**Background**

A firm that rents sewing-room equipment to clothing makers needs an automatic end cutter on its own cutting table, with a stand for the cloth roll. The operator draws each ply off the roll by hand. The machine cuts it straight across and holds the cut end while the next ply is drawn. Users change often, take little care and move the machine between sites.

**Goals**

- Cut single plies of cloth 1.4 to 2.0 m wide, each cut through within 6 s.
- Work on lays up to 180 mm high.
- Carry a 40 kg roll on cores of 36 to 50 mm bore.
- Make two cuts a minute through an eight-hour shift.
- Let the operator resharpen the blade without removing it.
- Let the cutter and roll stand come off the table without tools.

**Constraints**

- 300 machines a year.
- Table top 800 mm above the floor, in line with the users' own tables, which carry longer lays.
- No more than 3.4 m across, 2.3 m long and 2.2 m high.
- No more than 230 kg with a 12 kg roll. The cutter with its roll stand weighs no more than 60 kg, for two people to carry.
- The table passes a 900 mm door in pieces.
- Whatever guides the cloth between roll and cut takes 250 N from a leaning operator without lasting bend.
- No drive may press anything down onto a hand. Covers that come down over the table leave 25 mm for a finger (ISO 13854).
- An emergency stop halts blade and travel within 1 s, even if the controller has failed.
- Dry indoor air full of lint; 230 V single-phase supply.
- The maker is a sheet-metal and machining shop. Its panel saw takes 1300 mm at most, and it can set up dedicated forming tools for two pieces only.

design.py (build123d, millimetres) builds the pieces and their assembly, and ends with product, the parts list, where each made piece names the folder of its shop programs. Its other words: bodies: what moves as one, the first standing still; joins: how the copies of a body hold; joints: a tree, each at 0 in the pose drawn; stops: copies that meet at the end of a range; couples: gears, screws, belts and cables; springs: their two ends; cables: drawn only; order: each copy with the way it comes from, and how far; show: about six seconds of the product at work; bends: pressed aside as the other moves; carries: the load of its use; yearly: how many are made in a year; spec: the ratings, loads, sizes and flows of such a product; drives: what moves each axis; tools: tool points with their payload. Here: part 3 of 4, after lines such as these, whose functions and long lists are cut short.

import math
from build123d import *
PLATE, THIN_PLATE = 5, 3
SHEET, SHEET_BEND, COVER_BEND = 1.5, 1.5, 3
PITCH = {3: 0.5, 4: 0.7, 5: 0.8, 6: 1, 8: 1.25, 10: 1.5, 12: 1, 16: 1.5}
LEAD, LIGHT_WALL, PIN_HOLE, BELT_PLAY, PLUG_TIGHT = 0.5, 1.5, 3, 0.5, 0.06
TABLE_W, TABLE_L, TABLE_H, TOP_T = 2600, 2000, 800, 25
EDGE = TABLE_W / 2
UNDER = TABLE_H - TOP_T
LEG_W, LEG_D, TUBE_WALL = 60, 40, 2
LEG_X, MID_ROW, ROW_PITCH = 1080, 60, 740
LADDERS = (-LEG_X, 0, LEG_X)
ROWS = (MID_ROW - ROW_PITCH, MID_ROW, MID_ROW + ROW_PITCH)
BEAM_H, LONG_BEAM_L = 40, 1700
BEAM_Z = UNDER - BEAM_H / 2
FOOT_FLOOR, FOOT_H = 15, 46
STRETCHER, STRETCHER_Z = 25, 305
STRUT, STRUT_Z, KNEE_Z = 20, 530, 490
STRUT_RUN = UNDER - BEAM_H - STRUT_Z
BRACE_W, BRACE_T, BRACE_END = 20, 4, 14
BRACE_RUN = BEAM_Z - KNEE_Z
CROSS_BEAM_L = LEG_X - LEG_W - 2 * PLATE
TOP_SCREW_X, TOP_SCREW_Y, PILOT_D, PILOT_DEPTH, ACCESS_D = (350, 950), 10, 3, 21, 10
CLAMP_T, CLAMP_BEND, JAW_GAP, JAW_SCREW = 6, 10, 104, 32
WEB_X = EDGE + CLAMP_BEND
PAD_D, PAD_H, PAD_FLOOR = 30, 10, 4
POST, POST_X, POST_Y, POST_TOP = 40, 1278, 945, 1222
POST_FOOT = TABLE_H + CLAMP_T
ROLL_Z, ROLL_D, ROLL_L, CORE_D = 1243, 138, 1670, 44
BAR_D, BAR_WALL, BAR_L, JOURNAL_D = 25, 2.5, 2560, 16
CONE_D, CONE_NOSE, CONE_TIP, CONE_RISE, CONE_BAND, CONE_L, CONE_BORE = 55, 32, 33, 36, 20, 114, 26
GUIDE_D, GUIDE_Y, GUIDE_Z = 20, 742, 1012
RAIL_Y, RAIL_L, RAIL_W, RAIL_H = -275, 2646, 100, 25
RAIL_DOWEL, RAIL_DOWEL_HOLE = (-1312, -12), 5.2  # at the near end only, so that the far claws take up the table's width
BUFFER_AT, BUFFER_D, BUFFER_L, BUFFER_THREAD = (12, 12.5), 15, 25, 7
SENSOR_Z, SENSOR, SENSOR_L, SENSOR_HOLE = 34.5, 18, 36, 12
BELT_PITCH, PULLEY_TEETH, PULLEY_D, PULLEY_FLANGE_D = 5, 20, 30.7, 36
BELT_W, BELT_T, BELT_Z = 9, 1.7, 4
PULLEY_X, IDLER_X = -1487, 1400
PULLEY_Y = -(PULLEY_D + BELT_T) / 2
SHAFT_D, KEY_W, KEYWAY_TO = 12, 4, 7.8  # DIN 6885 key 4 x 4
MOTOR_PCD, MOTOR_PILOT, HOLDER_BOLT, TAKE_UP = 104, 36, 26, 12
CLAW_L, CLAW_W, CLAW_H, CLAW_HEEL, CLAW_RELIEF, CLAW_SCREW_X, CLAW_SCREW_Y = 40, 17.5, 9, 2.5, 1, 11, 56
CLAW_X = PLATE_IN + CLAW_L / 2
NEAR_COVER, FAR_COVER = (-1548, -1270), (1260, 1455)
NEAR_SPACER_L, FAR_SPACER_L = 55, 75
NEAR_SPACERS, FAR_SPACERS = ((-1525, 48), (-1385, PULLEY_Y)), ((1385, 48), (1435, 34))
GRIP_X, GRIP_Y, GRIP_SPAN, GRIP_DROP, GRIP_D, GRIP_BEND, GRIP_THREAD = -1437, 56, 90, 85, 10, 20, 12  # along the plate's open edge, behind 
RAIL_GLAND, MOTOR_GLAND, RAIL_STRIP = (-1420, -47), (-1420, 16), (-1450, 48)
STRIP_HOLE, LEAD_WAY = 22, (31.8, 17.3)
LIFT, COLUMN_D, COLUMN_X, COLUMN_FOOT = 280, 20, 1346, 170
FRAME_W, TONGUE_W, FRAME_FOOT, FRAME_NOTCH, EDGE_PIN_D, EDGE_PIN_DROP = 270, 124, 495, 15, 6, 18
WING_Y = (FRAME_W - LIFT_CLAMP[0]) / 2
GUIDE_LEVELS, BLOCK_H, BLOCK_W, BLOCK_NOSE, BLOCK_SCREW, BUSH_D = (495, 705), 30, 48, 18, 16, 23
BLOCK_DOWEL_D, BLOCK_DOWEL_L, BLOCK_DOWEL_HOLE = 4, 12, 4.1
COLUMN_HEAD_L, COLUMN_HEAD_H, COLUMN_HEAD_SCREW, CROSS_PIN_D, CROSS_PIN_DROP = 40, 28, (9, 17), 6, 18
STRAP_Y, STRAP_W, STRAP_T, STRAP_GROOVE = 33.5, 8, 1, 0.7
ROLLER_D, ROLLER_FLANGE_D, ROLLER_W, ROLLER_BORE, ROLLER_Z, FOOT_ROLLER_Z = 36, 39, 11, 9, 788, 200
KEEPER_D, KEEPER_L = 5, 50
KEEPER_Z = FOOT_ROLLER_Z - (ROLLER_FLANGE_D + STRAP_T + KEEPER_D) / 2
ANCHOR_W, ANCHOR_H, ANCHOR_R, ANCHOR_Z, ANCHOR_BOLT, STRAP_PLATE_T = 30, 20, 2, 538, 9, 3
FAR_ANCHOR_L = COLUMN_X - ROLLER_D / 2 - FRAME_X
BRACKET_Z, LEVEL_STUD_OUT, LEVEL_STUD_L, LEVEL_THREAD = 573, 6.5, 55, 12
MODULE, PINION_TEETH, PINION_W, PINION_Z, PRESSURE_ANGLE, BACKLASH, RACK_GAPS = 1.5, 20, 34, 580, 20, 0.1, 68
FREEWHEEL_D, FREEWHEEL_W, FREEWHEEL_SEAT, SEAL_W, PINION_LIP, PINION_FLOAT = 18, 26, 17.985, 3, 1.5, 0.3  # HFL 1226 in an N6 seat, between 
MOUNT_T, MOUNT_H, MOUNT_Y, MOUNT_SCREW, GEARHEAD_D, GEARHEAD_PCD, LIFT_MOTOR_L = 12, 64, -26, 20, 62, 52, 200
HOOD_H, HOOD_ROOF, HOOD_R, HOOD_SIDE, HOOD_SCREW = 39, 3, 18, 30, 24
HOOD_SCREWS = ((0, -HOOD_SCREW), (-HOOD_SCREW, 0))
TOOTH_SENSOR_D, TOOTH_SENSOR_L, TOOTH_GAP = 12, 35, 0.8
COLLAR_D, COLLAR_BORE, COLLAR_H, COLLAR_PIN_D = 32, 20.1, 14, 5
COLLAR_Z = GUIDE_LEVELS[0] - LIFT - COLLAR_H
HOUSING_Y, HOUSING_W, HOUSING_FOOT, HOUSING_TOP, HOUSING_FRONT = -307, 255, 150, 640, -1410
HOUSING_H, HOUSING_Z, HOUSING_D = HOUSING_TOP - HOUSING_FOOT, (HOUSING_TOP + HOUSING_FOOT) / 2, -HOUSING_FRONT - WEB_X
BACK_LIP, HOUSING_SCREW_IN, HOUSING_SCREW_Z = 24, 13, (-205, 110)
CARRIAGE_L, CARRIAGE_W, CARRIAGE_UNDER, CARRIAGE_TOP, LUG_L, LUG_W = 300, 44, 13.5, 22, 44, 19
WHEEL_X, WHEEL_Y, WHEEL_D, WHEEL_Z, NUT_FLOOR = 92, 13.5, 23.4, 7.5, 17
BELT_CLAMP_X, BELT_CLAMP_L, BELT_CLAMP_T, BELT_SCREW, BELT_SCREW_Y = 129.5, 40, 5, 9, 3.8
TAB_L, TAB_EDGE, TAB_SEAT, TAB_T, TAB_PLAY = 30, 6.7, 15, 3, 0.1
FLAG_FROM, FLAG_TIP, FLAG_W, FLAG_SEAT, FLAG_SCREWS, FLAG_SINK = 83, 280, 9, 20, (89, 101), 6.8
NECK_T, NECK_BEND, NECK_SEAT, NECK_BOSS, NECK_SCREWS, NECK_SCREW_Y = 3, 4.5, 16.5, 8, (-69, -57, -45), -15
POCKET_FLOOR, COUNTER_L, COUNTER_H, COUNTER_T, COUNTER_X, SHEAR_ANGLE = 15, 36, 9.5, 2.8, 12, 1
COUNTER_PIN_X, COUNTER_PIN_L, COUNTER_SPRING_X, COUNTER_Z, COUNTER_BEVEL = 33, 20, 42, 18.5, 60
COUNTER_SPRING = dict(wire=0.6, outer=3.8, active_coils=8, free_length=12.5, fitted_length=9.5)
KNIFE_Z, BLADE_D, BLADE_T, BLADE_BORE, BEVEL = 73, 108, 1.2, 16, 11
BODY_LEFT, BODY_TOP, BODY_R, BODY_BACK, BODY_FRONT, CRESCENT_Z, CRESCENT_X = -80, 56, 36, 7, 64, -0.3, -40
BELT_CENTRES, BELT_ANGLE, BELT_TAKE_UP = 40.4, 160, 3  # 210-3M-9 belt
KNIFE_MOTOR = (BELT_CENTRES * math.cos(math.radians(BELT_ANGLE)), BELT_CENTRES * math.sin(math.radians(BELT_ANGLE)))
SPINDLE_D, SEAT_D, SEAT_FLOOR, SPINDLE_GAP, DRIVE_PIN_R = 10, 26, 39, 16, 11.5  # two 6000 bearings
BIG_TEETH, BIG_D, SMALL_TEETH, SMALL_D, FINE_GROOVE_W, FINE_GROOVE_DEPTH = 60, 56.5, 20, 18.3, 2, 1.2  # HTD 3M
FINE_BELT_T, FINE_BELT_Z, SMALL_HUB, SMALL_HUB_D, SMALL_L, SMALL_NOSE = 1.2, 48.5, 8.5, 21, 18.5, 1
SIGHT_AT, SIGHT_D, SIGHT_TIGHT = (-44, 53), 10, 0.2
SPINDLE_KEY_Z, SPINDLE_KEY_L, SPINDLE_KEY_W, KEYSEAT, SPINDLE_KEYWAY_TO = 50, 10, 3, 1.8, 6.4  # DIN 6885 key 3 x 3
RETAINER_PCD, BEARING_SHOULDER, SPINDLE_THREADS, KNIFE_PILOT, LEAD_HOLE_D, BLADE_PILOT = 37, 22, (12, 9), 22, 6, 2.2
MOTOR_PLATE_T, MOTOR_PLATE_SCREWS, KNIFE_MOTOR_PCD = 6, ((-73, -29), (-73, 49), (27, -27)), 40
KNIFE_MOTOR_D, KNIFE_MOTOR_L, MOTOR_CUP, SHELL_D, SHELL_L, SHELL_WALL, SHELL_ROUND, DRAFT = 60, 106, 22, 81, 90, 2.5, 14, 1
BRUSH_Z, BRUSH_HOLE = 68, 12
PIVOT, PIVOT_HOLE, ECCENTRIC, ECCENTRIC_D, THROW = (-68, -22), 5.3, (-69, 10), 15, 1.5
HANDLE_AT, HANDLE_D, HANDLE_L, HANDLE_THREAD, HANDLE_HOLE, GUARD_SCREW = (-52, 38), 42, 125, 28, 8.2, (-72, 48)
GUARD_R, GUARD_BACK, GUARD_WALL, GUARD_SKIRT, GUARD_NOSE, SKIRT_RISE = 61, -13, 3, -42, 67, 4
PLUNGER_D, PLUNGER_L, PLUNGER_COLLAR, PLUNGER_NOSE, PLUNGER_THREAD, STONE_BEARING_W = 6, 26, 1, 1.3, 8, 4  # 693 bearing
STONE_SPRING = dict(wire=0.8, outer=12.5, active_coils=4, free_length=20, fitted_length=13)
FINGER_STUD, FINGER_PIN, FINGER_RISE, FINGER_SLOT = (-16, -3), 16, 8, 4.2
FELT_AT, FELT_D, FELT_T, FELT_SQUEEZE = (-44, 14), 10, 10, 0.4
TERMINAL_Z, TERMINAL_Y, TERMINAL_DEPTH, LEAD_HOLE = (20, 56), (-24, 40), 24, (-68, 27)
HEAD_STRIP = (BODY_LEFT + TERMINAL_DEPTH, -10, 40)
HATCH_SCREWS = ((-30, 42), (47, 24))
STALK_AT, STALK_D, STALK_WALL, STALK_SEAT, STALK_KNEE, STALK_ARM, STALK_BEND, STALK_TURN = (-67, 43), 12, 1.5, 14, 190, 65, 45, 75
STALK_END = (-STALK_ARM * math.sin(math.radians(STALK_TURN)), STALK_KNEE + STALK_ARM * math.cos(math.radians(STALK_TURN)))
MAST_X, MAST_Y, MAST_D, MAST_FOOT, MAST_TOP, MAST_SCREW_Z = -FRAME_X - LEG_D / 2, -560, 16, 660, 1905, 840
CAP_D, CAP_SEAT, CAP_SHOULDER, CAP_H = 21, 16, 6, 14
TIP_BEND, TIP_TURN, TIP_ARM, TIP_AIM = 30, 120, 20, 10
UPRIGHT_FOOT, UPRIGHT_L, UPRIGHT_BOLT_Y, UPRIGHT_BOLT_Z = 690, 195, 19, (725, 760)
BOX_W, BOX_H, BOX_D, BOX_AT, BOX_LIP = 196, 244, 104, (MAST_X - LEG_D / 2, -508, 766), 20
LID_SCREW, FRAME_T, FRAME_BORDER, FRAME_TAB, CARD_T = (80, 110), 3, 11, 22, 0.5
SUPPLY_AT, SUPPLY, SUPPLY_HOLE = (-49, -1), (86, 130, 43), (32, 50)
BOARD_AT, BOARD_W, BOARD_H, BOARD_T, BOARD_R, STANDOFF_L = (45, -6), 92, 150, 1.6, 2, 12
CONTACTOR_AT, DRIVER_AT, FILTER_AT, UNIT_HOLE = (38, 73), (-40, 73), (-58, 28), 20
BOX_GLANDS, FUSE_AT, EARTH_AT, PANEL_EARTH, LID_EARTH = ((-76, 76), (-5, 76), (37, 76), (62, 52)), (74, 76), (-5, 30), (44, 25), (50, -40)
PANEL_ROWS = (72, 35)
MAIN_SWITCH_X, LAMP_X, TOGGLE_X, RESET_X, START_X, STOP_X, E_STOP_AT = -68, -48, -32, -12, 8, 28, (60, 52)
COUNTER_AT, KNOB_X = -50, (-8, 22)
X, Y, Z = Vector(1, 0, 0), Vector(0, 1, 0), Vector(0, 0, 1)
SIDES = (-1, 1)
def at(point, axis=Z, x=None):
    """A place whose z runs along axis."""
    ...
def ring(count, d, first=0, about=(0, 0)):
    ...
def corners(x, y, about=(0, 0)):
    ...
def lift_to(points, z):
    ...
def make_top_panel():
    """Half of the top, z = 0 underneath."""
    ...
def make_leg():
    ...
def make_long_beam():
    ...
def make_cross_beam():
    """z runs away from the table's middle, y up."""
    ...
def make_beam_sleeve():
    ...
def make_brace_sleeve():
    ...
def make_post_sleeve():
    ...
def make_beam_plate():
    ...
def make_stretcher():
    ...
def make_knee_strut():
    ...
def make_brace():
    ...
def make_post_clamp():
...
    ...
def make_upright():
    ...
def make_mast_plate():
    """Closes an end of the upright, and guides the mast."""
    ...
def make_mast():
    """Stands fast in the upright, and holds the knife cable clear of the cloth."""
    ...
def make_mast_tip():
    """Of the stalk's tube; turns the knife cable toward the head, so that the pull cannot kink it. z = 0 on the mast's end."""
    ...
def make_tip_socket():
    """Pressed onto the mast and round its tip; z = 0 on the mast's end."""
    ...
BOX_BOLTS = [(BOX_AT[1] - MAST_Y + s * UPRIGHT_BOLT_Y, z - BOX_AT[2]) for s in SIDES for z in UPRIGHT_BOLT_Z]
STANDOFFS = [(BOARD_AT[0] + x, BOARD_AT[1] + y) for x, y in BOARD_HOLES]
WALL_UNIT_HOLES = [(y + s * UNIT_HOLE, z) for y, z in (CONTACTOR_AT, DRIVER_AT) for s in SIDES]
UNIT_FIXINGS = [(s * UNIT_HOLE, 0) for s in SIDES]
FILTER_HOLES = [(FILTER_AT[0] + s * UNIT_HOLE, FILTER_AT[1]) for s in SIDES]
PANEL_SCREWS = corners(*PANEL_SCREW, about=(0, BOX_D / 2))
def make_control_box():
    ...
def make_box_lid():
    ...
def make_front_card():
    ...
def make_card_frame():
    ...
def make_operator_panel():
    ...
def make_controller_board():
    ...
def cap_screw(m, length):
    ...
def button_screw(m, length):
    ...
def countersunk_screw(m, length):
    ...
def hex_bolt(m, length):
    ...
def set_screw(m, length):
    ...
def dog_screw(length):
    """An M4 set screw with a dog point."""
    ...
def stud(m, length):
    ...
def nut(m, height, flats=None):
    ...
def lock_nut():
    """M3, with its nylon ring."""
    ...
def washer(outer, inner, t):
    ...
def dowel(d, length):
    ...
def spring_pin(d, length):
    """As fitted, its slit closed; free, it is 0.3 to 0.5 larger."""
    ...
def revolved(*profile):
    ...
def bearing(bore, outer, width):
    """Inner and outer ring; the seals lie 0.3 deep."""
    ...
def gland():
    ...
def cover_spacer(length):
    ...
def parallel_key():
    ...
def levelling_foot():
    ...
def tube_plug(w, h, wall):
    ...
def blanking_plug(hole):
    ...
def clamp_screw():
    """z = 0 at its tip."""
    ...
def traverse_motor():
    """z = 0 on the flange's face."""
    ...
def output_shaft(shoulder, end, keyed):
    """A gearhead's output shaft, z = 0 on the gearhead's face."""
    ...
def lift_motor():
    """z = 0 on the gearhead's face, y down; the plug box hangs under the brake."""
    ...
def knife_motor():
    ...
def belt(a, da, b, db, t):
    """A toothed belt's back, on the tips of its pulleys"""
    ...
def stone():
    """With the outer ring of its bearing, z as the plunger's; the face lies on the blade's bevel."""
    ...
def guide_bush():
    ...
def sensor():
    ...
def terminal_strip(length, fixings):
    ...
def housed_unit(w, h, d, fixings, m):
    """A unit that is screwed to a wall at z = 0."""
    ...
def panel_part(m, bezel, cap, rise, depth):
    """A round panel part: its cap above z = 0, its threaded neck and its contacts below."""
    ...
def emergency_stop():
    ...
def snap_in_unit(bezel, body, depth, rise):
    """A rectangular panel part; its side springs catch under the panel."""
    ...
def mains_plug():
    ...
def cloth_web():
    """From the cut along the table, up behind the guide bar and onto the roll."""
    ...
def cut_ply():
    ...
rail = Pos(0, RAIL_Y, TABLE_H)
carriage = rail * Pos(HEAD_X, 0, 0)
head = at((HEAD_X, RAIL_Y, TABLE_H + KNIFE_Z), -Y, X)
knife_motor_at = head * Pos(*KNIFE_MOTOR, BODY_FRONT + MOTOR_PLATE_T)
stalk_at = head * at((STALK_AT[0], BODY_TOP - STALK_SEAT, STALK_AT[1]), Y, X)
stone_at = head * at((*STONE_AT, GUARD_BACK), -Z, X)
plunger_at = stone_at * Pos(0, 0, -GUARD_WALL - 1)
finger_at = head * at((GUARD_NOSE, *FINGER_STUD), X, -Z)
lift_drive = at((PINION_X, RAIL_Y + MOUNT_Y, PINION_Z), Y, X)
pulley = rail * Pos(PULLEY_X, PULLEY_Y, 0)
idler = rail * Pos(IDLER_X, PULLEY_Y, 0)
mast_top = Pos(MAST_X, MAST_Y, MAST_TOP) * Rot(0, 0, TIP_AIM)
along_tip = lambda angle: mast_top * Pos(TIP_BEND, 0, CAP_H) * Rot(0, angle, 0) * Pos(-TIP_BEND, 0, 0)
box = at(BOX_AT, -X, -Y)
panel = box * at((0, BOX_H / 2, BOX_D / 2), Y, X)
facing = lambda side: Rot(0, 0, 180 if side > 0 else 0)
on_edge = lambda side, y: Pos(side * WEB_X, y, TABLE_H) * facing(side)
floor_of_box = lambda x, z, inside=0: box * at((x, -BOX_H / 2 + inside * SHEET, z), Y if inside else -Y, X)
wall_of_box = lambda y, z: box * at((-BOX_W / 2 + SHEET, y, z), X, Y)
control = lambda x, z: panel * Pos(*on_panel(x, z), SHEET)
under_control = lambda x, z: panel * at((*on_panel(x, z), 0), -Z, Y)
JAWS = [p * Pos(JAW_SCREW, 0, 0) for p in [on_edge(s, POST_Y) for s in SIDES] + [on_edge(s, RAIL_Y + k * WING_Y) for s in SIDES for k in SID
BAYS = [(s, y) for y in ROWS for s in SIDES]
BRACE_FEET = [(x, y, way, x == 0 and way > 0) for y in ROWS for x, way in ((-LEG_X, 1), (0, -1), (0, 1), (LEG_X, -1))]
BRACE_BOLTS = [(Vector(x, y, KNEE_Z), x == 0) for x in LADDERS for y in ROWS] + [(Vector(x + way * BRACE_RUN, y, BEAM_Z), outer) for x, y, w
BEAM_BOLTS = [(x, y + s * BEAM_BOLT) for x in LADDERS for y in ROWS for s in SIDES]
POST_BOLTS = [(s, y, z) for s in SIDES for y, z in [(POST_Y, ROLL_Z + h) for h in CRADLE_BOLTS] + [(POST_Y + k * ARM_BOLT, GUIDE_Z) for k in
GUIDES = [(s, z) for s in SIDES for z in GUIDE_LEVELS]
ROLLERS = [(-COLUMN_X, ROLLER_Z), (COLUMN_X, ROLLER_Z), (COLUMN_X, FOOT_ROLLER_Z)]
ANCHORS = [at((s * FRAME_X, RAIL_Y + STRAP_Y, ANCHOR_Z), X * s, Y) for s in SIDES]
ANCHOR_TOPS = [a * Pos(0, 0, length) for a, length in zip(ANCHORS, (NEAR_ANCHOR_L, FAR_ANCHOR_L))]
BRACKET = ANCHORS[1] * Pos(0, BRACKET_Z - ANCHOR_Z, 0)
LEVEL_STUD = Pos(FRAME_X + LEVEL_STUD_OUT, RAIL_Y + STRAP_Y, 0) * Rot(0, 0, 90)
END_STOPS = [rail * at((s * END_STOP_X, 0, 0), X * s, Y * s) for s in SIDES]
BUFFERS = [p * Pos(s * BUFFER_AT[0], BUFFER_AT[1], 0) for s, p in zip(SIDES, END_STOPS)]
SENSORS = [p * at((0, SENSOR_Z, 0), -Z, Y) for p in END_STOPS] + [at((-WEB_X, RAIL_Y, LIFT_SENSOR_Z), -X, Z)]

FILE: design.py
TOOTH_SENSOR_FACE = MODULE * (PINION_TEETH / 2 + 1) + TOOTH_GAP
WHEELS = [carriage * Pos(x, y, WHEEL_Z) for x, y in corners(WHEEL_X, WHEEL_Y)]
CONES = [at((s * (ROLL_L / 2 - CONE_RISE * (CORE_D - CONE_NOSE) / (CONE_D - CONE_NOSE)), POST_Y, ROLL_Z), X * s, -Z) for s in SIDES]
SPINDLE_BEARINGS = [head * Pos(0, 0, z) for z in (BODY_BACK, BODY_BACK + 8 + SPINDLE_GAP)]
HOUSING_SCREWS = [(s, -WEB_X - HOUSING_SCREW_IN, HOUSING_Z + z) for s in SIDES for z in HOUSING_SCREW_Z]
LIFT_SHAFT_END, TRAVERSE_SHAFT_END = PINION_W / 2 - MOUNT_Y, PLATE + PULLEY_TOP - 0.5
SHEAR_X = math.sqrt((BLADE_D / 2) ** 2 - (KNIFE_Z - POCKET_FLOOR - COUNTER_H) ** 2)
SPRING_Y = (COUNTER_SPRING_X - SHEAR_X) * math.tan(math.radians(SHEAR_ANGLE)) - COUNTER_T
FRONT_ROW, BACK_ROW = PANEL_ROWS
SMALL_CONTROLS = [(LAMP_X, FRONT_ROW), (TOGGLE_X, FRONT_ROW)] + [(x, BACK_ROW) for x in KNOB_X]
EARTHS = [floor_of_box(*EARTH_AT, 1), under_control(*PANEL_EARTH), box * at((*LID_EARTH, BOX_D), -Z)]
HANK_AT, HANK_R, HANK_PITCH, HANK_TURNS = (-1444, -484, 250), 48, 9, 2
PLUG_AT = (HANK_AT[0] + HANK_PITCH * HANK_TURNS, HANK_AT[1] - HANK_R, HANK_AT[2] - 2)


def placed(piece, places):
    return [place * piece for place in places]


if __name__ == "__main__":
    leg_face = LEG_D / 2
    post_face = POST_X + POST / 2
    wheel_inner, wheel_outer = bearing(5, 16, 5)
    idler_inner, idler_outer = bearing(8, 22, 7)
    spindle_inner, spindle_outer = bearing(10, 26, 8)
    clinch_nut = revolved((4, -0.9), (5.4, -0.9), (5.4, 0), (7.9, 0), (7.9, 2), (4, 2))
    push_button = panel_part(12, 16, 11, 6, 28)
    stalk_grommet = revolved((6.7, -8), (9.3, -8), (9.3, 0), (STALK_D, 0), (STALK_D, 3), (9, 16), (6.7, 16))
    assembly = Compound(children=[
        # Table
        *placed(make_long_beam(), [at((x, MID_ROW, BEAM_Z), Y, X) for x in LADDERS]),  # Long beam
        *placed(make_leg(), [Pos(x, y, FOOT_FLOOR) for x in LADDERS for y in ROWS]),  # Leg
        *placed(make_stretcher(), [at((x, y + leg_face, STRETCHER_Z), Y, X) for x in LADDERS for y in ROWS[:2]]),  # Stretcher
        *placed(make_knee_strut(), [at((x, y + s * (leg_face + STRUT_RUN / 2), STRUT_Z + STRUT_RUN / 2), (0, s, 1), (0, s, -1)) for x in LADDERS for y, s in ((ROWS[0], 1), (ROWS[2], -1))]),  # Knee strut
        *placed(levelling_foot(), [Pos(x, y, 0) for x in LADDERS for y in ROWS]),  # Foot
        *placed(tube_plug(LEG_W, BEAM_H, TUBE_WALL), [at((x, MID_ROW + s * LONG_BEAM_L / 2, BEAM_Z), Y * s, X) for s in SIDES for x in LADDERS]),  # Beam plug
        *placed(make_cross_beam(), [at((s * LEG_X / 2, y, BEAM_Z), X * s, Y * s) for s, y in BAYS]),  # Cross beam
        *placed(make_beam_plate(), [at((s * LEG_X / 2 + k * CROSS_BEAM_L / 2, y, BEAM_Z), X * k, Y) for s, y in BAYS for k in SIDES]),  # Beam plate
        *placed(make_beam_sleeve(), [at((x, y, BEAM_Z), X) for x, y in BEAM_BOLTS]),  # Beam sleeve
        *placed(make_brace_sleeve(), [at(q, Y) for q, double in BRACE_BOLTS]),  # Brace sleeve
        *placed(hex_bolt(8, 75), [at((x - LEG_W / 2 - (PLATE if x > 0 else 0), y, BEAM_Z), -X) for x, y in BEAM_BOLTS if x]),  # Beam bolt
        *placed(hex_bolt(8, 80), [at((-LEG_W / 2 - PLATE, y, BEAM_Z), -X) for x, y in BEAM_BOLTS if not x]),  # Middle beam bolt
        *placed(nut(8, 6.8), [at((x + LEG_W / 2 + (PLATE if x < LEG_X else 0), y, BEAM_Z), X) for x, y in BEAM_BOLTS]),  # Beam nut
        *placed(make_brace(), [at((x, y - leg_face - outer * BRACE_T, KNEE_Z), -Y, (way, 0, 1)) for x, y, way, outer in BRACE_FEET]),  # Brace
        *placed(washer(21, 8.4, BRACE_T), [at((BRACE_RUN, y - leg_face, BEAM_Z), -Y) for y in ROWS]),  # Brace spacer
        *placed(hex_bolt(8, 55), [at(q - Y * (leg_face + BRACE_T), -Y) for q, double in BRACE_BOLTS if not double]),  # Brace bolt
        *placed(hex_bolt(8, 60), [at(q - Y * (leg_face + 2 * BRACE_T), -Y) for q, double in BRACE_BOLTS if double]),  # Long brace bolt
        *placed(nut(8, 6.8), [at(q + Y * leg_face, Y) for q, double in BRACE_BOLTS]),  # Brace nut
        *placed(make_top_panel(), [Pos(s * EDGE / 2, 0, UNDER) for s in SIDES]),  # Top panel
        *placed(revolved((0, 3), (5, 3), (8, 1.4), (8, 0), (4, 0), (4, -16), (0.5, -20), (0, -20)), [at((s * x, y + k * TOP_SCREW_Y, UNDER - TUBE_WALL), -Z) for s, y in BAYS for x in TOP_SCREW_X for k in SIDES]),  # Top screw
        # Clamps
        *placed(make_post_clamp(), [on_edge(s, POST_Y) for s in SIDES]),  # Post clamp
        on_edge(-1, RAIL_Y) * make_near_frame(),  # Near frame-1
        on_edge(1, RAIL_Y) * make_far_frame(),  # Far frame-1
        *placed(dowel(EDGE_PIN_D, CLAMP_T + CLAMP_BEND), [on_edge(s, RAIL_Y + k * WING_Y) * at((-CLAMP_T, 0, -EDGE_PIN_DROP), X) for s in SIDES for k in SIDES]),  # Edge pin
        on_edge(-1, MAST_Y) * make_mast_clamp(),  # Mast clamp-1
        *placed(nut(10, 8, 17), [p * Pos(0, 0, -JAW_GAP) for p in JAWS]),  # Weld nut
        *placed(clamp_screw(), [p * Pos(0, 0, -TOP_T - PAD_FLOOR) for p in JAWS]),  # Clamp screw
        *placed(make_clamp_pad(), [p * at((0, 0, -TOP_T), -Z) for p in JAWS]),  # Clamp pad
        # Roll stand
        *placed(make_post(), [Pos(s * POST_X, POST_Y, POST_FOOT) for s in SIDES]),  # Post
        *placed(tube_plug(POST, POST, LIGHT_WALL), [Pos(s * POST_X, POST_Y, POST_TOP) for s in SIDES]),  # Post plug
        *placed(make_cradle(), [at((s * post_face, POST_Y, ROLL_Z), X * s, Y * s) for s in SIDES]),  # Cradle
        *placed(make_guide_arm(), [at((s * post_face, GUIDE_Y, GUIDE_Z), X * s, Y) for s in SIDES]),  # Guide arm
        *placed(make_post_sleeve(), [at(q, X) for q in [(s * POST_X, y, z) for s, y, z in POST_BOLTS] + [(MAST_X, MAST_Y + s * UPRIGHT_BOLT_Y, z) for s in SIDES for z in UPRIGHT_BOLT_Z]]),  # Post sleeve
        *placed(button_screw(6, 55), [at((s * (post_face + PLATE), y, z), X * s) for s, y, z in POST_BOLTS]),  # Post bolt
        *placed(nut(6, 5.2), [at((s * (post_face - POST), y, z), X * -s) for s, y, z in POST_BOLTS]),  # Post nut
        *placed(make_guide_socket(), [at((s * post_face, GUIDE_Y, GUIDE_Z), X * -s) for s in SIDES]),  # Guide socket
        *placed(button_screw(6, 16), [at((s * (post_face + PLATE), GUIDE_Y, GUIDE_Z), X * s) for s in SIDES]),  # Socket screw
        at((0, GUIDE_Y, GUIDE_Z), X) * make_guide_bar(),  # Guide bar-1
        at((0, POST_Y, ROLL_Z), X) * make_roll_bar(),  # Roll bar-1
        *placed(make_bar_end(), [at((s * BAR_L / 2, POST_Y, ROLL_Z), X * s) for s in SIDES]),  # Bar end
        *placed(make_cone(), CONES),  # Cone
        *placed(set_screw(6, 12), [p * at((BAR_D / 2 + 12, 0, CONE_RISE + CONE_BAND / 2), X) for p in CONES]),  # Cone screw
        at((-ROLL_L / 2, POST_Y, ROLL_Z), X) * washer(ROLL_D, CORE_D, ROLL_L),  # Cloth roll-1
        Location() * cloth_web(),  # Cloth web-1
        Location() * cut_ply(),  # Cut ply-1
        # Lifts
        *placed(make_guide_block(), [Pos(-COLUMN_X, RAIL_Y, z) * facing(-1) for z in GUIDE_LEVELS]),  # Guide block
        *placed(guide_bush(), [Pos(-COLUMN_X, RAIL_Y, z) for z in GUIDE_LEVELS]),  # Guide bush
        *placed(make_far_guide(), [Pos(COLUMN_X, RAIL_Y, z) * facing(1) for z in GUIDE_LEVELS]),  # Far guide
        *placed(dowel(BLOCK_DOWEL_D, BLOCK_DOWEL_L), [at((s * (WEB_X + 0.5), RAIL_Y, z + BLOCK_H / 2), X * s) for s, z in GUIDES]),  # Block dowel
        *placed(button_screw(6, 16), [at((-WEB_X + SHEET * (z == GUIDE_LEVELS[0]), RAIL_Y + k * BLOCK_SCREW, z + BLOCK_H / 2), X) for z in GUIDE_LEVELS for k in SIDES]),  # Block screw
        *placed(button_screw(6, 20), [at((WEB_X, RAIL_Y + k * BLOCK_SCREW, z + BLOCK_H / 2), -X) for z in GUIDE_LEVELS for k in SIDES]),  # Far guide screw
        Pos(-COLUMN_X, RAIL_Y, COLUMN_FOOT) * make_near_column(),  # Near column-1
        Pos(COLUMN_X, RAIL_Y, COLUMN_FOOT) * make_far_column(),  # Far column-1
        *placed(make_column_head(), [rail * Pos(s * COLUMN_X, 0, -PLATE) for s in SIDES]),  # Column head
        *placed(spring_pin(CROSS_PIN_D, COLUMN_HEAD_L), [rail * at((s * (COLUMN_X - COLUMN_HEAD_L / 2), 0, -PLATE - CROSS_PIN_DROP), X * s) for s in SIDES]),  # Cross pin
        *placed(cap_screw(5, 16), [rail * Pos(x, y, THIN_PLATE) for s in SIDES for x, y in column_screws(s, -1)]),  # Column screw
        *placed(countersunk_screw(5, 12), [rail * Pos(x, y, 0) for s in SIDES for x, y in column_screws(s, 1)]),  # Plate screw
        Pos(-COLUMN_X, RAIL_Y, COLLAR_Z) * make_collar(),  # Collar-1
        at((-COLUMN_X, RAIL_Y - 15, COLLAR_Z + COLLAR_H / 2), Y) * spring_pin(COLLAR_PIN_D, 30),  # Collar pin-1
        lift_drive * make_motor_mount(),  # Motor mount-1
        *placed(button_screw(6, 16), [at((-WEB_X + SHEET, RAIL_Y + MOUNT_Y + MOUNT_T / 2, PINION_Z + s * MOUNT_SCREW), X) for s in SIDES]),  # Mount screw
        lift_drive * lift_motor(),  # Lift motor-1
        lift_drive * output_shaft(-MOUNT_Y - PINION_W / 2 - PINION_FLOAT, LIFT_SHAFT_END, keyed=False),  # Lift shaft-1
        lift_drive * at((0, -8, -LIFT_MOTOR_L), -Z) * revolved((0, 0), (8, 0), (8, 45), (12, 47), (12, 64), (9, 66), (0, 66)),  # Brake lever-1
        *placed(cap_screw(5, 16), [lift_drive * Pos(x, y, MOUNT_T - 5.5) for x, y in ring(4, GEARHEAD_PCD, 45)]),  # Gearhead screw

        lift_drive * Pos(0, 0, -MOUNT_Y - PINION_W / 2) * make_pinion(),  # Pinion-1
        lift_drive * Pos(0, 0, -MOUNT_Y - PINION_W / 2 + PINION_LIP + SEAL_W) * washer(FREEWHEEL_D, SHAFT_D - 0.02, FREEWHEEL_W),  # Freewheel-1
        *placed(washer(FREEWHEEL_D, SHAFT_D, SEAL_W), [lift_drive * Pos(0, 0, -MOUNT_Y - PINION_W / 2 + PINION_LIP + z) for z in (0, SEAL_W + FREEWHEEL_W)]),  # Freewheel seal
        lift_drive * Pos(0, 0, LIFT_SHAFT_END) * washer(25, 5.3, 1.25),  # Pinion washer-1
        lift_drive * Pos(0, 0, LIFT_SHAFT_END + 1.25) * button_screw(5, 12),  # Pinion screw-1
        lift_drive * Pos(0, 0, MOUNT_T) * make_pinion_guard(),  # Pinion guard-1
        *placed(cap_screw(4, 45), [lift_drive * Pos(x, y, MOUNT_T + HOOD_H) for x, y in HOOD_SCREWS]),  # Pinion guard screw
        lift_drive * at((0, TOOTH_SENSOR_FACE, -MOUNT_Y), Y) * dowel(TOOTH_SENSOR_D, TOOTH_SENSOR_L),  # Tooth sensor-1
        lift_drive * at((0, HOOD_SIDE, -MOUNT_Y), Y) * nut(TOOTH_SENSOR_D, 4, 17),  # Tooth sensor nut-1
        *placed(make_head_sleeve(), [at((x, RAIL_Y + BLOCK_W / 2, z), Y) for x, z in ROLLERS[:2]]),  # Head sleeve
        at((COLUMN_X, RAIL_Y + COLUMN_D / 2, FOOT_ROLLER_Z), Y) * make_foot_sleeve(),  # Foot sleeve-1
        *placed(make_strap_roller(), [at((x, RAIL_Y + STRAP_Y - ROLLER_W / 2, z), Y) for x, z in ROLLERS]),  # Strap roller
        *placed(washer(12, 6.4, 1.6), [at((x, RAIL_Y + SLEEVE_END, z), Y) for x, z in ROLLERS]),  # Roller washer
        *placed(button_screw(6, 25), [at((x, RAIL_Y + SLEEVE_END + 1.6, z), Y) for x, z in ROLLERS[:2]]),  # Roller screw
        at((COLUMN_X, RAIL_Y + SLEEVE_END + 1.6, FOOT_ROLLER_Z), Y) * button_screw(6, 50),  # Foot roller screw-1
        at((COLUMN_X, RAIL_Y - COLUMN_D / 2, KEEPER_Z), Y) * spring_pin(KEEPER_D, KEEPER_L),  # Strap keeper-1
        ANCHORS[0] * make_near_anchor(),  # Near anchor-1
        ANCHORS[1] * make_far_anchor(),  # Far anchor-1
        *placed(make_strap_plate(), ANCHOR_TOPS),  # Strap plate
        *placed(hex_bolt(5, 60), [ANCHOR_TOPS[0] * Pos(s * ANCHOR_BOLT, 0, STRAP_PLATE_T) for s in SIDES]),  # Near strap bolt
        *placed(hex_bolt(5, 12), [ANCHOR_TOPS[1] * Pos(s * ANCHOR_BOLT, 0, STRAP_PLATE_T) for s in SIDES]),  # Far strap bolt
        BRACKET * make_strap_bracket(),  # Strap bracket-1
        *placed(cap_screw(5, 20), [BRACKET * Pos(s * ANCHOR_BOLT, 0, FAR_ANCHOR_L) for s in SIDES]),  # Bracket screw
        LEVEL_STUD * Pos(0, 0, ANCHOR_Z + ANCHOR_H / 2 - LEVEL_THREAD + 1.5 + LEVEL_STUD_L) * stud(5, LEVEL_STUD_L),  # Level stud-1
        *placed(nut(5, 4.7), [LEVEL_STUD * at((0, 0, BRACKET_Z + s * ANCHOR_H / 2), Z * s, X) for s in SIDES]),  # Level nut
        at((-WEB_X + SHEET, HOUSING_Y, HOUSING_Z), -X, -Y) * make_housing_back(),  # Housing back-1
        at((HOUSING_FRONT, HOUSING_Y, HOUSING_Z), X, Y) * make_lift_housing(),  # Lift housing-1
        *placed(clinch_nut, [at((x, HOUSING_Y + s * (BACK_W / 2 - SHEET), z), Y * -s) for s, x, z in HOUSING_SCREWS]),  # Housing nut
        *placed(button_screw(4, 6), [at((x, HOUSING_Y + s * HOUSING_W / 2, z), Y * s) for s, x, z in HOUSING_SCREWS]),  # Housing screw
        *placed(sensor(), SENSORS),  # Sensor
        *placed(cap_screw(3, 25), [p * Pos(0, s * SENSOR_HOLE, SENSOR) for p in SENSORS for s in SIDES]),  # Sensor screw
        *placed(lock_nut(), [SENSORS[2] * at((0, s * SENSOR_HOLE, -SHEET), -Z) for s in SIDES]),  # Sensor nut
        # Rail and traverse
        rail * make_rail(),  # Rail-1
        rail * Pos(0, 0, -PLATE) * make_near_plate(),  # Near plate-1
        rail * Pos(0, 0, -PLATE) * make_far_plate(),  # Far plate-1
        rail * Pos(*RAIL_DOWEL, -PLATE) * spring_pin(5, 8),  # Rail dowel-1
        *placed(make_claw(), [rail * Pos(s * CLAW_X, k * CLAW_SCREW_Y, 0) * facing(-k) for s in SIDES for k in SIDES]),  # Claw
        *placed(cap_screw(5, 14), [rail * Pos(x, y, CLAW_H) for s in SIDES for x, y in corners(CLAW_SCREW_X, CLAW_SCREW_Y, about=(s * CLAW_X, 0))]),  # Claw screw
        END_STOPS[0] * make_near_stop(),  # Near stop-1
        END_STOPS[1] * make_far_stop(),  # Far stop-1
        *placed(revolved((4, 0), (BUFFER_D, 0), (BUFFER_D, BUFFER_L), (0, BUFFER_L), (0, BUFFER_THREAD), (4, BUFFER_THREAD)), [p * at((0, 0, 0), -Z) for p in BUFFERS]),  # Buffer
        *placed(button_screw(4, 8), [p * Pos(0, 0, THIN_PLATE) for p in BUFFERS]),  # Buffer screw
        pulley * Pos(0, 0, -PLATE) * traverse_motor(),  # Traverse motor-1
        pulley * Pos(0, 0, -PLATE) * output_shaft(PLATE + PULLEY_FOOT, TRAVERSE_SHAFT_END, keyed=True),  # Traverse shaft-1
        *placed(cap_screw(6, 16), [pulley * Pos(x, y, 0) for x, y in ring(4, MOTOR_PCD, 45)]),  # Traverse motor screw
        pulley * make_drive_pulley(),  # Drive pulley-1
        pulley * Pos(0, 0, PULLEY_TOP) * make_pulley_flange(),  # Pulley flange-1
        pulley * Pos(0, 0, PULLEY_TOP + THIN_PLATE) * button_screw(5, 12),  # Pulley screw-1
        idler * Pos(0, 0, -2 * PLATE) * make_idler_holder(),  # Idler holder-1
        *placed(washer(12, 6.4, 1.6), [idler * Pos(0, s * HOLDER_BOLT, 0) for s in SIDES]),  # Holder washer
        *placed(hex_bolt(6, 20), [idler * Pos(0, s * HOLDER_BOLT, 1.6) for s in SIDES]),  # Holder bolt
        *placed(nut(6, 5.2), [idler * at((0, s * HOLDER_BOLT, -2 * PLATE), -Z) for s in SIDES]),  # Holder nut
        idler * Pos(0, 0, -PLATE) * make_idler_axle(),  # Idler axle-1
        idler * Pos(0, 0, IDLER_BEARING_Z) * idler_inner,  # Idler inner ring-1
        idler * Pos(0, 0, IDLER_BEARING_Z) * idler_outer,  # Idler outer ring-1
        idler * make_idler(),  # Idler-1
        idler * Pos(0, 0, IDLER_BEARING_Z + 7) * washer(10, 5.3, 1),  # Idler washer-1
        idler * Pos(0, 0, IDLER_BEARING_Z + 8) * cap_screw(5, 25),  # Idler screw-1
        rail * Pos(0, PULLEY_Y, BELT_Z) * belt((PULLEY_X, 0), PULLEY_D, (IDLER_X, 0), PULLEY_D, BELT_T),  # Traverse belt-1
        rail * Pos(GRIP_X, GRIP_Y, -PLATE) * make_lifting_handle(),  # Lifting handle-1
        *placed(cap_screw(5, 14), [rail * Pos(GRIP_X + s * GRIP_SPAN / 2, GRIP_Y, 0) for s in SIDES]),  # Grip screw
        *placed(gland(), [rail * at((x, y, -PLATE), -Z) for x, y in (RAIL_GLAND, MOTOR_GLAND)]),  # Rail gland
        *placed(revolved((4, -8), (7, -8), (8, -6), (8, 0), (10, 0), (10, 2), (4, 2)), [rail * at((s * RAIL_L / 2, *LEAD_WAY), X * s) for s in SIDES]),  # Rail grommet
        rail * Pos(*RAIL_STRIP, 0) * terminal_strip(2 * STRIP_HOLE + 8, (-STRIP_HOLE, STRIP_HOLE)),  # Rail terminals-1
        *placed(cap_screw(3, 8), [rail * Pos(RAIL_STRIP[0] + s * STRIP_HOLE, RAIL_STRIP[1], 4) for s in SIDES]),  # Rail terminal screw
        *placed(cover_spacer(NEAR_SPACER_L), [rail * Pos(x, y, 0) for x, y in NEAR_SPACERS]),  # Near spacer
        *placed(cover_spacer(FAR_SPACER_L), [rail * Pos(x, y, 0) for x, y in FAR_SPACERS]),  # Far spacer
        rail * at((sum(NEAR_COVER) / 2, 0, NEAR_SPACER_L + SHEET), -Z, Y) * make_near_cover(),  # Near cover-1
        rail * at((sum(FAR_COVER) / 2, 0, FAR_SPACER_L + SHEET), -Z, Y) * make_far_cover(),  # Far cover-1
        *placed(button_screw(5, 10), [rail * Pos(*q) for q in lift_to(NEAR_SPACERS, NEAR_SPACER_L + SHEET) + lift_to(FAR_SPACERS, FAR_SPACER_L + SHEET)]),  # Cover screw
        # Carriage
        carriage * make_carriage(),  # Carriage-1
        *placed(make_wheel(), WHEELS),  # Wheel
        *placed(wheel_inner, WHEELS),  # Wheel inner ring
        *placed(wheel_outer, WHEELS),  # Wheel outer ring
        *placed(washer(10, 5.3, 1), [p * Pos(0, 0, 5) for p in WHEELS]),  # Wheel washer
        *placed(button_screw(5, 14), [p * at((0, 0, 0), -Z) for p in WHEELS]),  # Wheel screw
        *placed(nut(5, 4.7), [p * Pos(0, 0, NUT_FLOOR - WHEEL_Z) * Rot(0, 0, 90) for p in WHEELS]),  # Wheel nut
        *placed(make_belt_clamp(), [carriage * Pos(s * BELT_CLAMP_X, 0, 0) for s in SIDES]),  # Belt clamp
        *placed(button_screw(3, 10), [carriage * Pos(x, y, TAB_SEAT + TAB_T) for x, y in BELT_SCREWS]),  # Belt screw
        *placed(make_flag(), [carriage * Pos(0, 0, FLAG_SEAT) * facing(-s) for s in SIDES]),  # Flag
        *placed(countersunk_screw(3, 8), [carriage * Pos(s * x, 0, FLAG_SEAT + THIN_PLATE) for s in SIDES for x in FLAG_SCREWS]),  # Flag screw
        carriage * Pos(SHEAR_X, 0, POCKET_FLOOR) * Rot(0, 0, SHEAR_ANGLE) * at((COUNTER_X - SHEAR_X, 0, 0), -Y, X) * make_counter_blade(),  # Counter blade-1
        carriage * at((COUNTER_PIN_X, 1 - CARRIAGE_W / 2, COUNTER_Z), -Y) * dog_screw(COUNTER_PIN_L),  # Counter pin-1
        carriage * at((COUNTER_SPRING_X, SPRING_Y, COUNTER_Z), -Y) * make_counter_spring(),  # Counter spring-1
        carriage * at((COUNTER_SPRING_X, SPRING_Y - COUNTER_SPRING["fitted_length"] - 6, COUNTER_Z), -Y) * set_screw(5, 6),  # Pressure screw-1
        head * make_neck(),  # Neck-1
        *placed(button_screw(4, 10), [carriage * Pos(x, NECK_SCREW_Y, NECK_SEAT + NECK_T) for x in NECK_SCREWS]),  # Neck screw
        head * at((*PIVOT, CRESCENT_Z - NECK_T), -Z) * button_screw(5, 12),  # Pivot screw-1
        head * at((*ECCENTRIC, CRESCENT_Z - NECK_T), -Z, -X) * make_eccentric(),  # Eccentric-1
        head * at((ECCENTRIC[0], ECCENTRIC[1] + THROW, CRESCENT_Z - NECK_T - 3), -Z) * button_screw(5, 16),  # Eccentric screw-1
        # Head
        head * make_knife_housing(),  # Knife housing-1
        *placed(spindle_inner, SPINDLE_BEARINGS),  # Spindle inner ring
        *placed(spindle_outer, SPINDLE_BEARINGS),  # Spindle outer ring
        SPINDLE_BEARINGS[0] * Pos(0, 0, 8) * make_inner_spacer(),  # Inner spacer-1
        SPINDLE_BEARINGS[0] * Pos(0, 0, 8) * make_outer_spacer(),  # Outer spacer-1
        head * Pos(0, 0, BODY_BACK - SHEET) * make_bearing_retainer(),  # Bearing retainer-1
        *placed(button_screw(3, 6), [head * at((x, y, BODY_BACK - SHEET), -Z) for x, y in ring(3, RETAINER_PCD, 90)]),  # Retainer screw
        head * make_spindle(),  # Spindle-1
        head * Pos(DRIVE_PIN_R, 0, -4.5) * spring_pin(3, 8),  # Drive pin-1
        head * at((0, 0, 0), -Z, X) * make_blade(),  # Blade-1
        head * at((0, 0, -BLADE_T), -Z, X) * make_blade_washer(),  # Blade washer-1
        head * at((0, 0, -BLADE_T - 4), -Z) * button_screw(6, 10),  # Blade screw-1
        head * at((SPINDLE_D / 2 - KEYSEAT, 0, SPINDLE_KEY_Z), X, Z) * parallel_key(),  # Spindle key-1
        head * make_spindle_pulley(),  # Spindle pulley-1
        head * Pos(0, 0, SPINDLE_END + 0.5) * make_spindle_washer(),  # Spindle washer-1
        head * Pos(0, 0, SPINDLE_END + 0.5 + THIN_PLATE) * button_screw(4, 10),  # Spindle screw-1
        head * Pos(0, 0, FINE_BELT_Z) * belt((0, 0), BIG_D, KNIFE_MOTOR, SMALL_D, FINE_BELT_T),  # Knife belt-1
        head * Pos(0, 0, BODY_FRONT) * make_motor_plate(),  # Motor plate-1
        *placed(button_screw(4, 12), [head * Pos(x, y, BODY_FRONT + MOTOR_PLATE_T) for x, y in MOTOR_PLATE_SCREWS]),  # Motor plate screw
        knife_motor_at * knife_motor(),  # Knife motor-1
        knife_motor_at * revolved((0, -22), (5.4, -22), (6, -21.7), (6, 20), (0, 20)),  # Knife rotor-1
        *placed(button_screw(4, 10), [knife_motor_at * at((x, y, 2.5 - MOTOR_PLATE_T), -Z) for x, y in ring(2, KNIFE_MOTOR_PCD, BELT_ANGLE - 90)]),  # Knife motor screw
        knife_motor_at * at((0, 0, -3.5), -Z, X) * make_motor_pulley(),  # Motor pulley-1
        knife_motor_at * at((9, 0, -7.5), X) * set_screw(3, 6),  # Motor pulley screw-1
        knife_motor_at * Pos(0, 0, MOTOR_CUP) * make_motor_shell(),  # Motor shell-1
        *placed(button_screw(4, 12), [knife_motor_at * Pos(x, y, MOTOR_CUP + SHELL_L) for x, y in ring(2, KNIFE_MOTOR_PCD, 90)]),  # Shell screw
        *placed(revolved((0, -6), (10, -6), (10, 0.5), (11.4, 0.5), (11.4, 9), (10, 10), (0, 10)), [knife_motor_at * at((s * KNIFE_MOTOR_D / 2, 0, BRUSH_Z), X * s) for s in SIDES]),  # Brush cap
        head * Pos(*FELT_AT, -FELT_SQUEEZE) * make_oil_felt(),  # Oil felt-1
        head * make_blade_guard(),  # Blade guard-1
        head * at((*GUARD_SCREW, GUARD_BACK + 4.5), -Z) * cap_screw(4, 16),  # Guard screw-1
        head * Pos(*HANDLE_AT, 12) * stud(8, 50),  # Handle stud-1
        head * at((*HANDLE_AT, GUARD_BACK), -Z) * make_handle(),  # Handle-1
        finger_at * make_finger_guard(),  # Finger guard-1
        finger_at * Pos(0, 0, 11) * stud(4, 16),  # Finger stud-1
        finger_at * Pos(0, FINGER_PIN, -6) * dowel(4, 10),  # Finger pin-1
        finger_at * Pos(0, 0, SHEET) * revolved((4, 0), (8, 0), (8, 5.2), (16, 5.2), (16, 9.2), (4, 9.2)),  # Knurled nut-1
        stone_at * Pos(0, 0, -GUARD_WALL) * make_stone_bush(),  # Stone bush-1
        plunger_at * make_stone_plunger(),  # Stone plunger-1
        plunger_at * stone(),  # Stone-1
        plunger_at * at((0, 0, -PLUNGER_NOSE), -Z) * washer(4.6, 3, STONE_BEARING_W),  # Stone inner ring-1
        plunger_at * at((0, 0, -PLUNGER_NOSE - STONE_BEARING_W), -Z) * button_screw(3, 10),  # Stone screw-1
        stone_at * make_stone_spring(),  # Stone spring-1
        stone_at * Pos(0, 0, STONE_SPRING["fitted_length"]) * make_stone_button(),  # Stone button-1
        stone_at * at((9, 0, STONE_SPRING["fitted_length"] + 4), X) * set_screw(3, 6),  # Button screw-1
        head * at(HEAD_STRIP, -X, Z) * terminal_strip(22, (0,)),  # Head terminals-1
        head * at(HEAD_STRIP, -X) * Pos(0, 0, 4) * cap_screw(3, 10),  # Head terminal screw-1
        stalk_at * make_stalk(),  # Stalk-1
        stalk_at * at((STALK_END[0], 0, STALK_END[1]), (STALK_END[0], 0, STALK_END[1] - STALK_KNEE)) * stalk_grommet,  # Stalk grommet-1
        head * Pos(*LEAD_HOLE, TERMINAL_Z[1]) * washer(LEAD_HOLE_D + 0.2, 4.6, BODY_FRONT + MOTOR_PLATE_T - TERMINAL_Z[1]),  # Lead grommet-1
        head * at((STALK_AT[0] - STALK_D / 2 - 6, BODY_TOP - 8, STALK_AT[1]), -X) * set_screw(4, 6),  # Stalk screw-1
        head * at((SIGHT_AT[0], BODY_TOP, SIGHT_AT[1]), Y) * blanking_plug(SIGHT_D),  # Sight plug-1
        head * at((BODY_LEFT - SHEET, 0, 0), X, Y) * make_hatch(),  # Hatch-1
        *placed(button_screw(3, 6), [head * at((BODY_LEFT - SHEET, y, z), -X) for y, z in HATCH_SCREWS]),  # Hatch screw
        # Mast and control box
        Pos(MAST_X, MAST_Y, UPRIGHT_FOOT) * make_upright(),  # Upright-1
        *placed(make_mast_plate(), [at((MAST_X, MAST_Y, z), way, X) for z, way in ((UPRIGHT_FOOT, -Z), (UPRIGHT_FOOT + UPRIGHT_L, Z))]),  # Mast plate
        Pos(MAST_X, MAST_Y, MAST_FOOT) * make_mast(),  # Mast-1
        mast_top * make_tip_socket(),  # Tip socket-1
        mast_top * make_mast_tip(),  # Mast tip-1
        along_tip(TIP_TURN) * Pos(0, 0, TIP_ARM) * stalk_grommet,  # Stalk grommet-2
        at((MAST_X, MAST_Y, MAST_FOOT), -Z) * revolved((15.5, -CAP_SEAT), (CAP_D, -CAP_SEAT), (CAP_D, CAP_SHOULDER), (12, CAP_H), (6.7, CAP_H), (6.7, 0), (15.5, 0)),  # Mast cap-1
        at((MAST_X, MAST_Y - LEG_W / 2, MAST_SCREW_Z), -Y) * nut(6, 5, 11),  # Mast nut-1
        at((MAST_X, MAST_Y - MAST_D / 2 - 30, MAST_SCREW_Z), -Y) * cap_screw(6, 30),  # Mast screw-1
        box * make_control_box(),  # Control box-1
        *placed(button_screw(6, 50), [box * Pos(x, y, SHEET) for x, y in BOX_BOLTS]),  # Box bolt
        *placed(washer(4.2, 3, STANDOFF_L), [box * Pos(x, y, 0) for x, y in STANDOFFS]),  # Standoff
        box * Pos(*BOARD_AT, STANDOFF_L) * make_controller_board(),  # Controller board-1
        *placed(button_screw(3, 6), [box * Pos(x, y, STANDOFF_L + BOARD_T) for x, y in STANDOFFS]),  # Board screw
        box * Pos(*SUPPLY_AT, SHEET) * housed_unit(*SUPPLY, corners(*SUPPLY_HOLE), 3),  # Power supply-1
        *placed(button_screw(3, 6), [box * at((x, y, 0), -Z) for x, y in corners(*SUPPLY_HOLE, about=SUPPLY_AT)]),  # Supply screw
        wall_of_box(*CONTACTOR_AT) * housed_unit(58, 45, 56, UNIT_FIXINGS, 4),  # Contactor-1
        wall_of_box(*DRIVER_AT) * housed_unit(70, 50, 28, UNIT_FIXINGS, 4),  # Traverse driver-1
        *placed(button_screw(4, 8), [box * at((-BOX_W / 2, y, z), -X) for y, z in WALL_UNIT_HOLES]),  # Unit screw
        floor_of_box(*FILTER_AT, 1) * housed_unit(54, 38, 26, UNIT_FIXINGS, 4),  # Mains filter-1
        *placed(button_screw(4, 8), [floor_of_box(x, z) for x, z in FILTER_HOLES]),  # Filter screw
        *placed(gland(), [floor_of_box(x, z) for x, z in BOX_GLANDS]),  # Box gland
        *placed(nut(16, 5, 22), [floor_of_box(x, z, 1) for x, z in BOX_GLANDS]),  # Gland nut
        floor_of_box(*FUSE_AT) * panel_part(12, 15, 13, 10, 30),  # Fuse holder-1
        floor_of_box(*FUSE_AT, 1) * nut(12, 3, 14),  # Fuse nut-1
        *placed(revolved((0, 0), (4, 0), (4, 11.5), (3.1, 12), (0, 12)), [p * Pos(0, 0, -SHEET) for p in EARTHS]),  # Earth stud
        *placed(washer(9, 4.3, 0.8), EARTHS),  # Earth lug
        *placed(nut(4, 3.2), [p * Pos(0, 0, 0.8) for p in EARTHS]),  # Earth nut
        panel * make_operator_panel(),  # Operator panel-1
        *placed(revolved((3, -0.9), (4.2, -0.9), (4.2, 0), (6.3, 0), (6.3, 1.5), (3, 1.5)), [box * at((x, BOX_H / 2 - SHEET, z), -Y) for x, z in PANEL_SCREWS]),  # Panel nut
        *placed(button_screw(3, 6), [control(x, z) for x, z in PANEL_SCREWS]),  # Panel screw
        control(MAIN_SWITCH_X, FRONT_ROW) * snap_in_unit((21, 15), (19, 12.8), 18, 5),  # Main switch-1
        control(COUNTER_AT, BACK_ROW) * snap_in_unit((48, 24), (44.8, 22), 32, 3),  # Ply counter-1
        control(RESET_X, FRONT_ROW) * push_button,  # Reset button-1
        control(START_X, FRONT_ROW) * push_button,  # Start button-1
        control(STOP_X, FRONT_ROW) * push_button,  # Stop button-1
        *placed(nut(12, 3, 14), [under_control(x, FRONT_ROW) for x in (RESET_X, START_X, STOP_X)]),  # Button nut
        control(*SMALL_CONTROLS[0]) * panel_part(8, 10, 7, 5, 20),  # Power lamp-1
        control(*SMALL_CONTROLS[1]) * panel_part(8, 11, 4, 14, 22),  # Sharpening switch-1
        *placed(panel_part(8, 20, 16, 14, 22), [control(x, z) for x, z in SMALL_CONTROLS[2:]]),  # Knob
        *placed(nut(8, 2, 11), [under_control(x, z) for x, z in SMALL_CONTROLS]),  # Control nut
        control(*E_STOP_AT) * emergency_stop(),  # Emergency stop-1
        under_control(*E_STOP_AT) * nut(22, 5, 27),  # Emergency stop nut-1
        *placed(clinch_nut, [box * at((x, y, BOX_D - SHEET), -Z) for x, y in corners(*LID_SCREW)]),  # Lid nut
        box * Pos(0, 0, BOX_D) * make_box_lid(),  # Box lid-1
        box * Pos(0, 0, BOX_D + SHEET) * make_front_card(),  # Front card-1
        box * Pos(0, 0, BOX_D + SHEET + CARD_T) * make_card_frame(),  # Card frame-1
        *placed(button_screw(4, 10), [box * Pos(x, y, BOX_D + SHEET + CARD_T + FRAME_T) for x, y in corners(*LID_SCREW)]),  # Lid screw
        Pos(*PLUG_AT) * mains_plug(),  # Mains plug-1
    ])


# The product


def c(name, *numbers):
    return [f"{name}-{k}" for k in numbers]


def every(name, count, first=1):
    return c(name, *range(first, first + count))


def one(*names):
    return [f"{name}-1" for name in names]


def spot(place, x=0, y=0, z=0):
    return list((place * Pos(x, y, z)).position)


def made(material, finish, *names, **more):
    return {name: {"folder": name.lower().replace(" ", "_"), "material": material, "finish": finish, **more} for name in names}


def standard(size, *names, **more):
    return {name: {"bought": size, **more} for name in names}


def unit(name, bought, finish, material, grams, threads=(), **more):
    return {name: {"bought": bought, "finish": finish, "material": material, "grams": grams, **({"threads": list(threads)} if threads else {}), **more}}


def sealed_bearing(name, size, grams):
    return {f"{name} {side} ring": {"bought": "sealed ball bearing " + size, "finish": "steel", "material": "steel", "grams": round(grams * share, 1)} for side, share in (("inner", 0.28), ("outer", 0.72))}


def female(m, start, end, pitch=None):
    return {"male": False, "d": m, "pitch": pitch or PITCH[m], "from": list(start), "to": list(end)}


def male(m, z0, z1, pitch=None):
    return {"male": True, "d": m, "pitch": pitch or PITCH[m], "from": [0, 0, z0], "to": [0, 0, z1]}


def tapped_at(points, m, z0, z1):
    return [female(m, (x, y, z0), (x, y, z1)) for x, y in points]


WHITE, CREAM, BLACK, BLUE, ZINC = "#f4f4f2 paint", "#ecebe0 paint", "black paint", "#1668b4", "zinc steel"
STEEL, STRONG_STEEL, SHEET_STEEL, TURNING_STEEL = "mild steel S235", "structural steel S355", "steel DC01", "free-cutting steel 11SMnPb30"
ALUMINIUM, ACETAL = "aluminium 6061-T6", "acetal (POM)"
TRAVERSE_UNIT = "geared DC motor 24 V 120 W, 10:1, 300 rpm, 90 mm flange"
LIFT_UNIT = "geared DC motor 24 V 60 W, planetary 50:1, 60 rpm, smooth hardened shaft 12 h6, with spring brake and release lever"
KNIFE_UNIT = "brushed DC motor 24 V 120 W, 6600 rpm"
STONE_UNIT = "sharpening stone 22 x 5 on a ball bearing 693-2Z, 3 x 8 x 4"

PIECES = {
    **made("MDF", "#d3dad8 paint", "Top panel"),
    **made(STEEL, CREAM, "Long beam", "Leg", "Stretcher", "Knee strut", "Cross beam", "Beam plate", "Brace", "Beam sleeve", "Brace sleeve"),

    **made(STEEL, WHITE, "Post", "Post sleeve", "Cradle", "Upright", "Mast plate"),
    **made(STRONG_STEEL, WHITE, "Post clamp", "Mast clamp", "Near frame", "Far frame"),
    **made(STRONG_STEEL, BLACK, "Guide bar", "Guide arm"),
    **made(STEEL, BLACK, "Roll bar", "Bar end", "Near stop", "Far stop"),
    **made(TURNING_STEEL, BLACK, "Guide socket"),
    **made(SHEET_STEEL, WHITE, "Housing back", "Lift housing", "Near cover", "Far cover", "Control box", "Box lid"),
    **made(STEEL, ZINC, "Near plate", "Far plate", "Idler holder", "Strap plate", "Flag", "Claw", "Lifting handle", "Spindle washer"),
    **made(TURNING_STEEL, ZINC, "Clamp pad", "Collar", "Head sleeve", "Foot sleeve", "Idler axle", "Eccentric", "Inner spacer", "Outer spacer", "Blade washer", "Stone plunger"),
    **made("steel C45", "chrome", "Near column", "Far column"),
    **made("steel C45", "blackened steel", "Pinion", "Spindle"),
    **made("tool steel O1", "steel", "Blade", "Counter blade"),
    **made("stainless steel 304", "stainless steel", "Finger guard", "Hatch", "Pulley flange", "Bearing retainer", "Mast", "Mast tip", "Stalk"),
    **made("stainless steel 420", "stainless steel", "Neck"),
    **made("spring steel", "blackened steel", "Counter spring", "Stone spring"),
    **made("aluminium 6063-T6", "#3c4048 anodised aluminium", "Rail"),
    **made(ALUMINIUM, "aluminium", "Guide block", "Column head", "Motor mount", "Near anchor", "Far anchor", "Strap bracket", "Drive pulley", "Idler", "Carriage", "Belt clamp", "Spindle pulley", "Motor pulley"),
    **made(ALUMINIUM, "aluminium", "Blade guard", threads=[female(4, (GUARD_NOSE, *FINGER_STUD), (GUARD_NOSE - 6, *FINGER_STUD))]),
    **made(ALUMINIUM, BLUE + " paint", "Knife housing", "Motor plate"),
    **made("aluminium 5052-H32", "#26282a paint", "Operator panel"),
    **made("brass C360", "brass", "Stone bush"),
    **made(ACETAL, "white plastic", "Wheel", "Strap roller", "Handle"),
    **made(ACETAL, "black plastic", "Stone button", "Pinion guard", "Tip socket"),
    **made(ACETAL, BLUE + " plastic", "Cone"),
    **made("ABS V0", "white plastic", "Motor shell"),
    **made("acrylic", "#3f8fd6 plastic", "Card frame"),
    **made("PET", "#e2e6f0 plastic", "Front card"),
    **made("felt", "felt", "Oil felt"),
    **made("FR4", "green", "Controller board"),
    **made(ACETAL, "white plastic", "Far guide"),
    **standard("ISO4017 M8x80", "Middle beam bolt"), **standard("ISO4017 M8x75", "Beam bolt"), **standard("ISO4017 M8x60", "Long brace bolt"), **standard("ISO4017 M8x55", "Brace bolt"),
    **standard("ISO4032 M8", "Beam nut", "Brace nut"), **standard("ISO10511 M3", "Sensor nut"),
    **standard("ISO4017 M6x20", "Holder bolt"), **standard("ISO4032 M6", "Post nut", "Holder nut"), **standard("ISO4032 M4", "Earth nut"), **standard("ISO4032 M5", "Wheel nut", "Level nut"),
    **standard("ISO4017 M5x60", "Near strap bolt"), **standard("ISO4017 M5x12", "Far strap bolt"),
    **standard("ISO7380 M6x55", "Post bolt", finish="blackened steel"), **standard("ISO7380 M6x16", "Socket screw", finish="blackened steel"),
    **standard("ISO7380 M6x50", "Foot roller screw", "Box bolt"), **standard("ISO7380 M6x25", "Roller screw"), **standard("ISO7380 M6x20", "Far guide screw"),
    **standard("ISO7380 M6x16", "Block screw", "Mount screw"), **standard("ISO7380 M6x10", "Blade screw"),
    **standard("ISO7380 M5x16", "Eccentric screw"), **standard("ISO7380 M5x14", "Wheel screw"), **standard("ISO7380 M5x12", "Pinion screw", "Pulley screw", "Pivot screw"), **standard("ISO7380 M5x10", "Cover screw"),
    **standard("ISO7380 M4x12", "Motor plate screw", "Shell screw"), **standard("ISO7380 M4x10", "Lid screw", "Neck screw", "Knife motor screw", "Spindle screw"),
    **standard("ISO7380 M4x8", "Unit screw", "Filter screw", "Buffer screw"), **standard("ISO7380 M4x6", "Housing screw"),
    **standard("ISO7380 M3x10", "Belt screw", "Stone screw"), **standard("ISO7380 M3x6", "Retainer screw", "Hatch screw", "Board screw", "Supply screw", "Panel screw"),
    **standard("ISO4762 M6x16", "Traverse motor screw"), **standard("ISO4762 M5x25", "Idler screw"), **standard("ISO4762 M6x30", "Mast screw"), **standard("ISO4762 M5x16", "Gearhead screw", "Column screw"),
    **standard("ISO4762 M5x14", "Claw screw", "Grip screw"), **standard("ISO4762 M5x20", "Bracket screw"), **standard("ISO4762 M4x16", "Guard screw"), **standard("ISO4762 M4x45", "Pinion guard screw"),
    **standard("ISO4762 M3x25", "Sensor screw"), **standard("ISO4762 M3x10", "Head terminal screw"),
    **standard("ISO4762 M3x8", "Rail terminal screw"), **standard("ISO10642 M3x8", "Flag screw"), **standard("ISO10642 M5x12", "Plate screw"),
    **standard("ISO4026 M6x12", "Cone screw"), **standard("ISO4026 M5x6", "Pressure screw"), **standard("ISO4026 M4x6", "Stalk screw"), **standard("ISO4026 M3x6", "Motor pulley screw", "Button screw"),
    **standard("ROD M8x50", "Handle stud"), **standard("ROD M5x55", "Level stud"), **standard("ROD M4x16", "Finger stud"), **standard("DIN466 M4", "Knurled nut"),
    **standard("ISO2338 6x16", "Edge pin"), **standard("ISO2338 4x12", "Block dowel"), **standard("ISO2338 4x10", "Finger pin"),
    **standard("ISO7089 M6", "Roller washer", "Holder washer"), **standard("ISO7089 M5", "Idler washer", "Wheel washer"),
    **standard("CLINCH M4", "Housing nut", "Lid nut"), **standard("CLINCH M3", "Panel nut"),
    **standard("STANDOFF M3x12", "Standoff"), **standard("STUD M4x12", "Earth stud"), **standard("GLAND M16", "Rail gland", "Box gland"),
    **sealed_bearing("Wheel", "625-2RS, 5 x 16 x 5", 5),
    **sealed_bearing("Idler", "608-2RS, 8 x 22 x 7", 12),
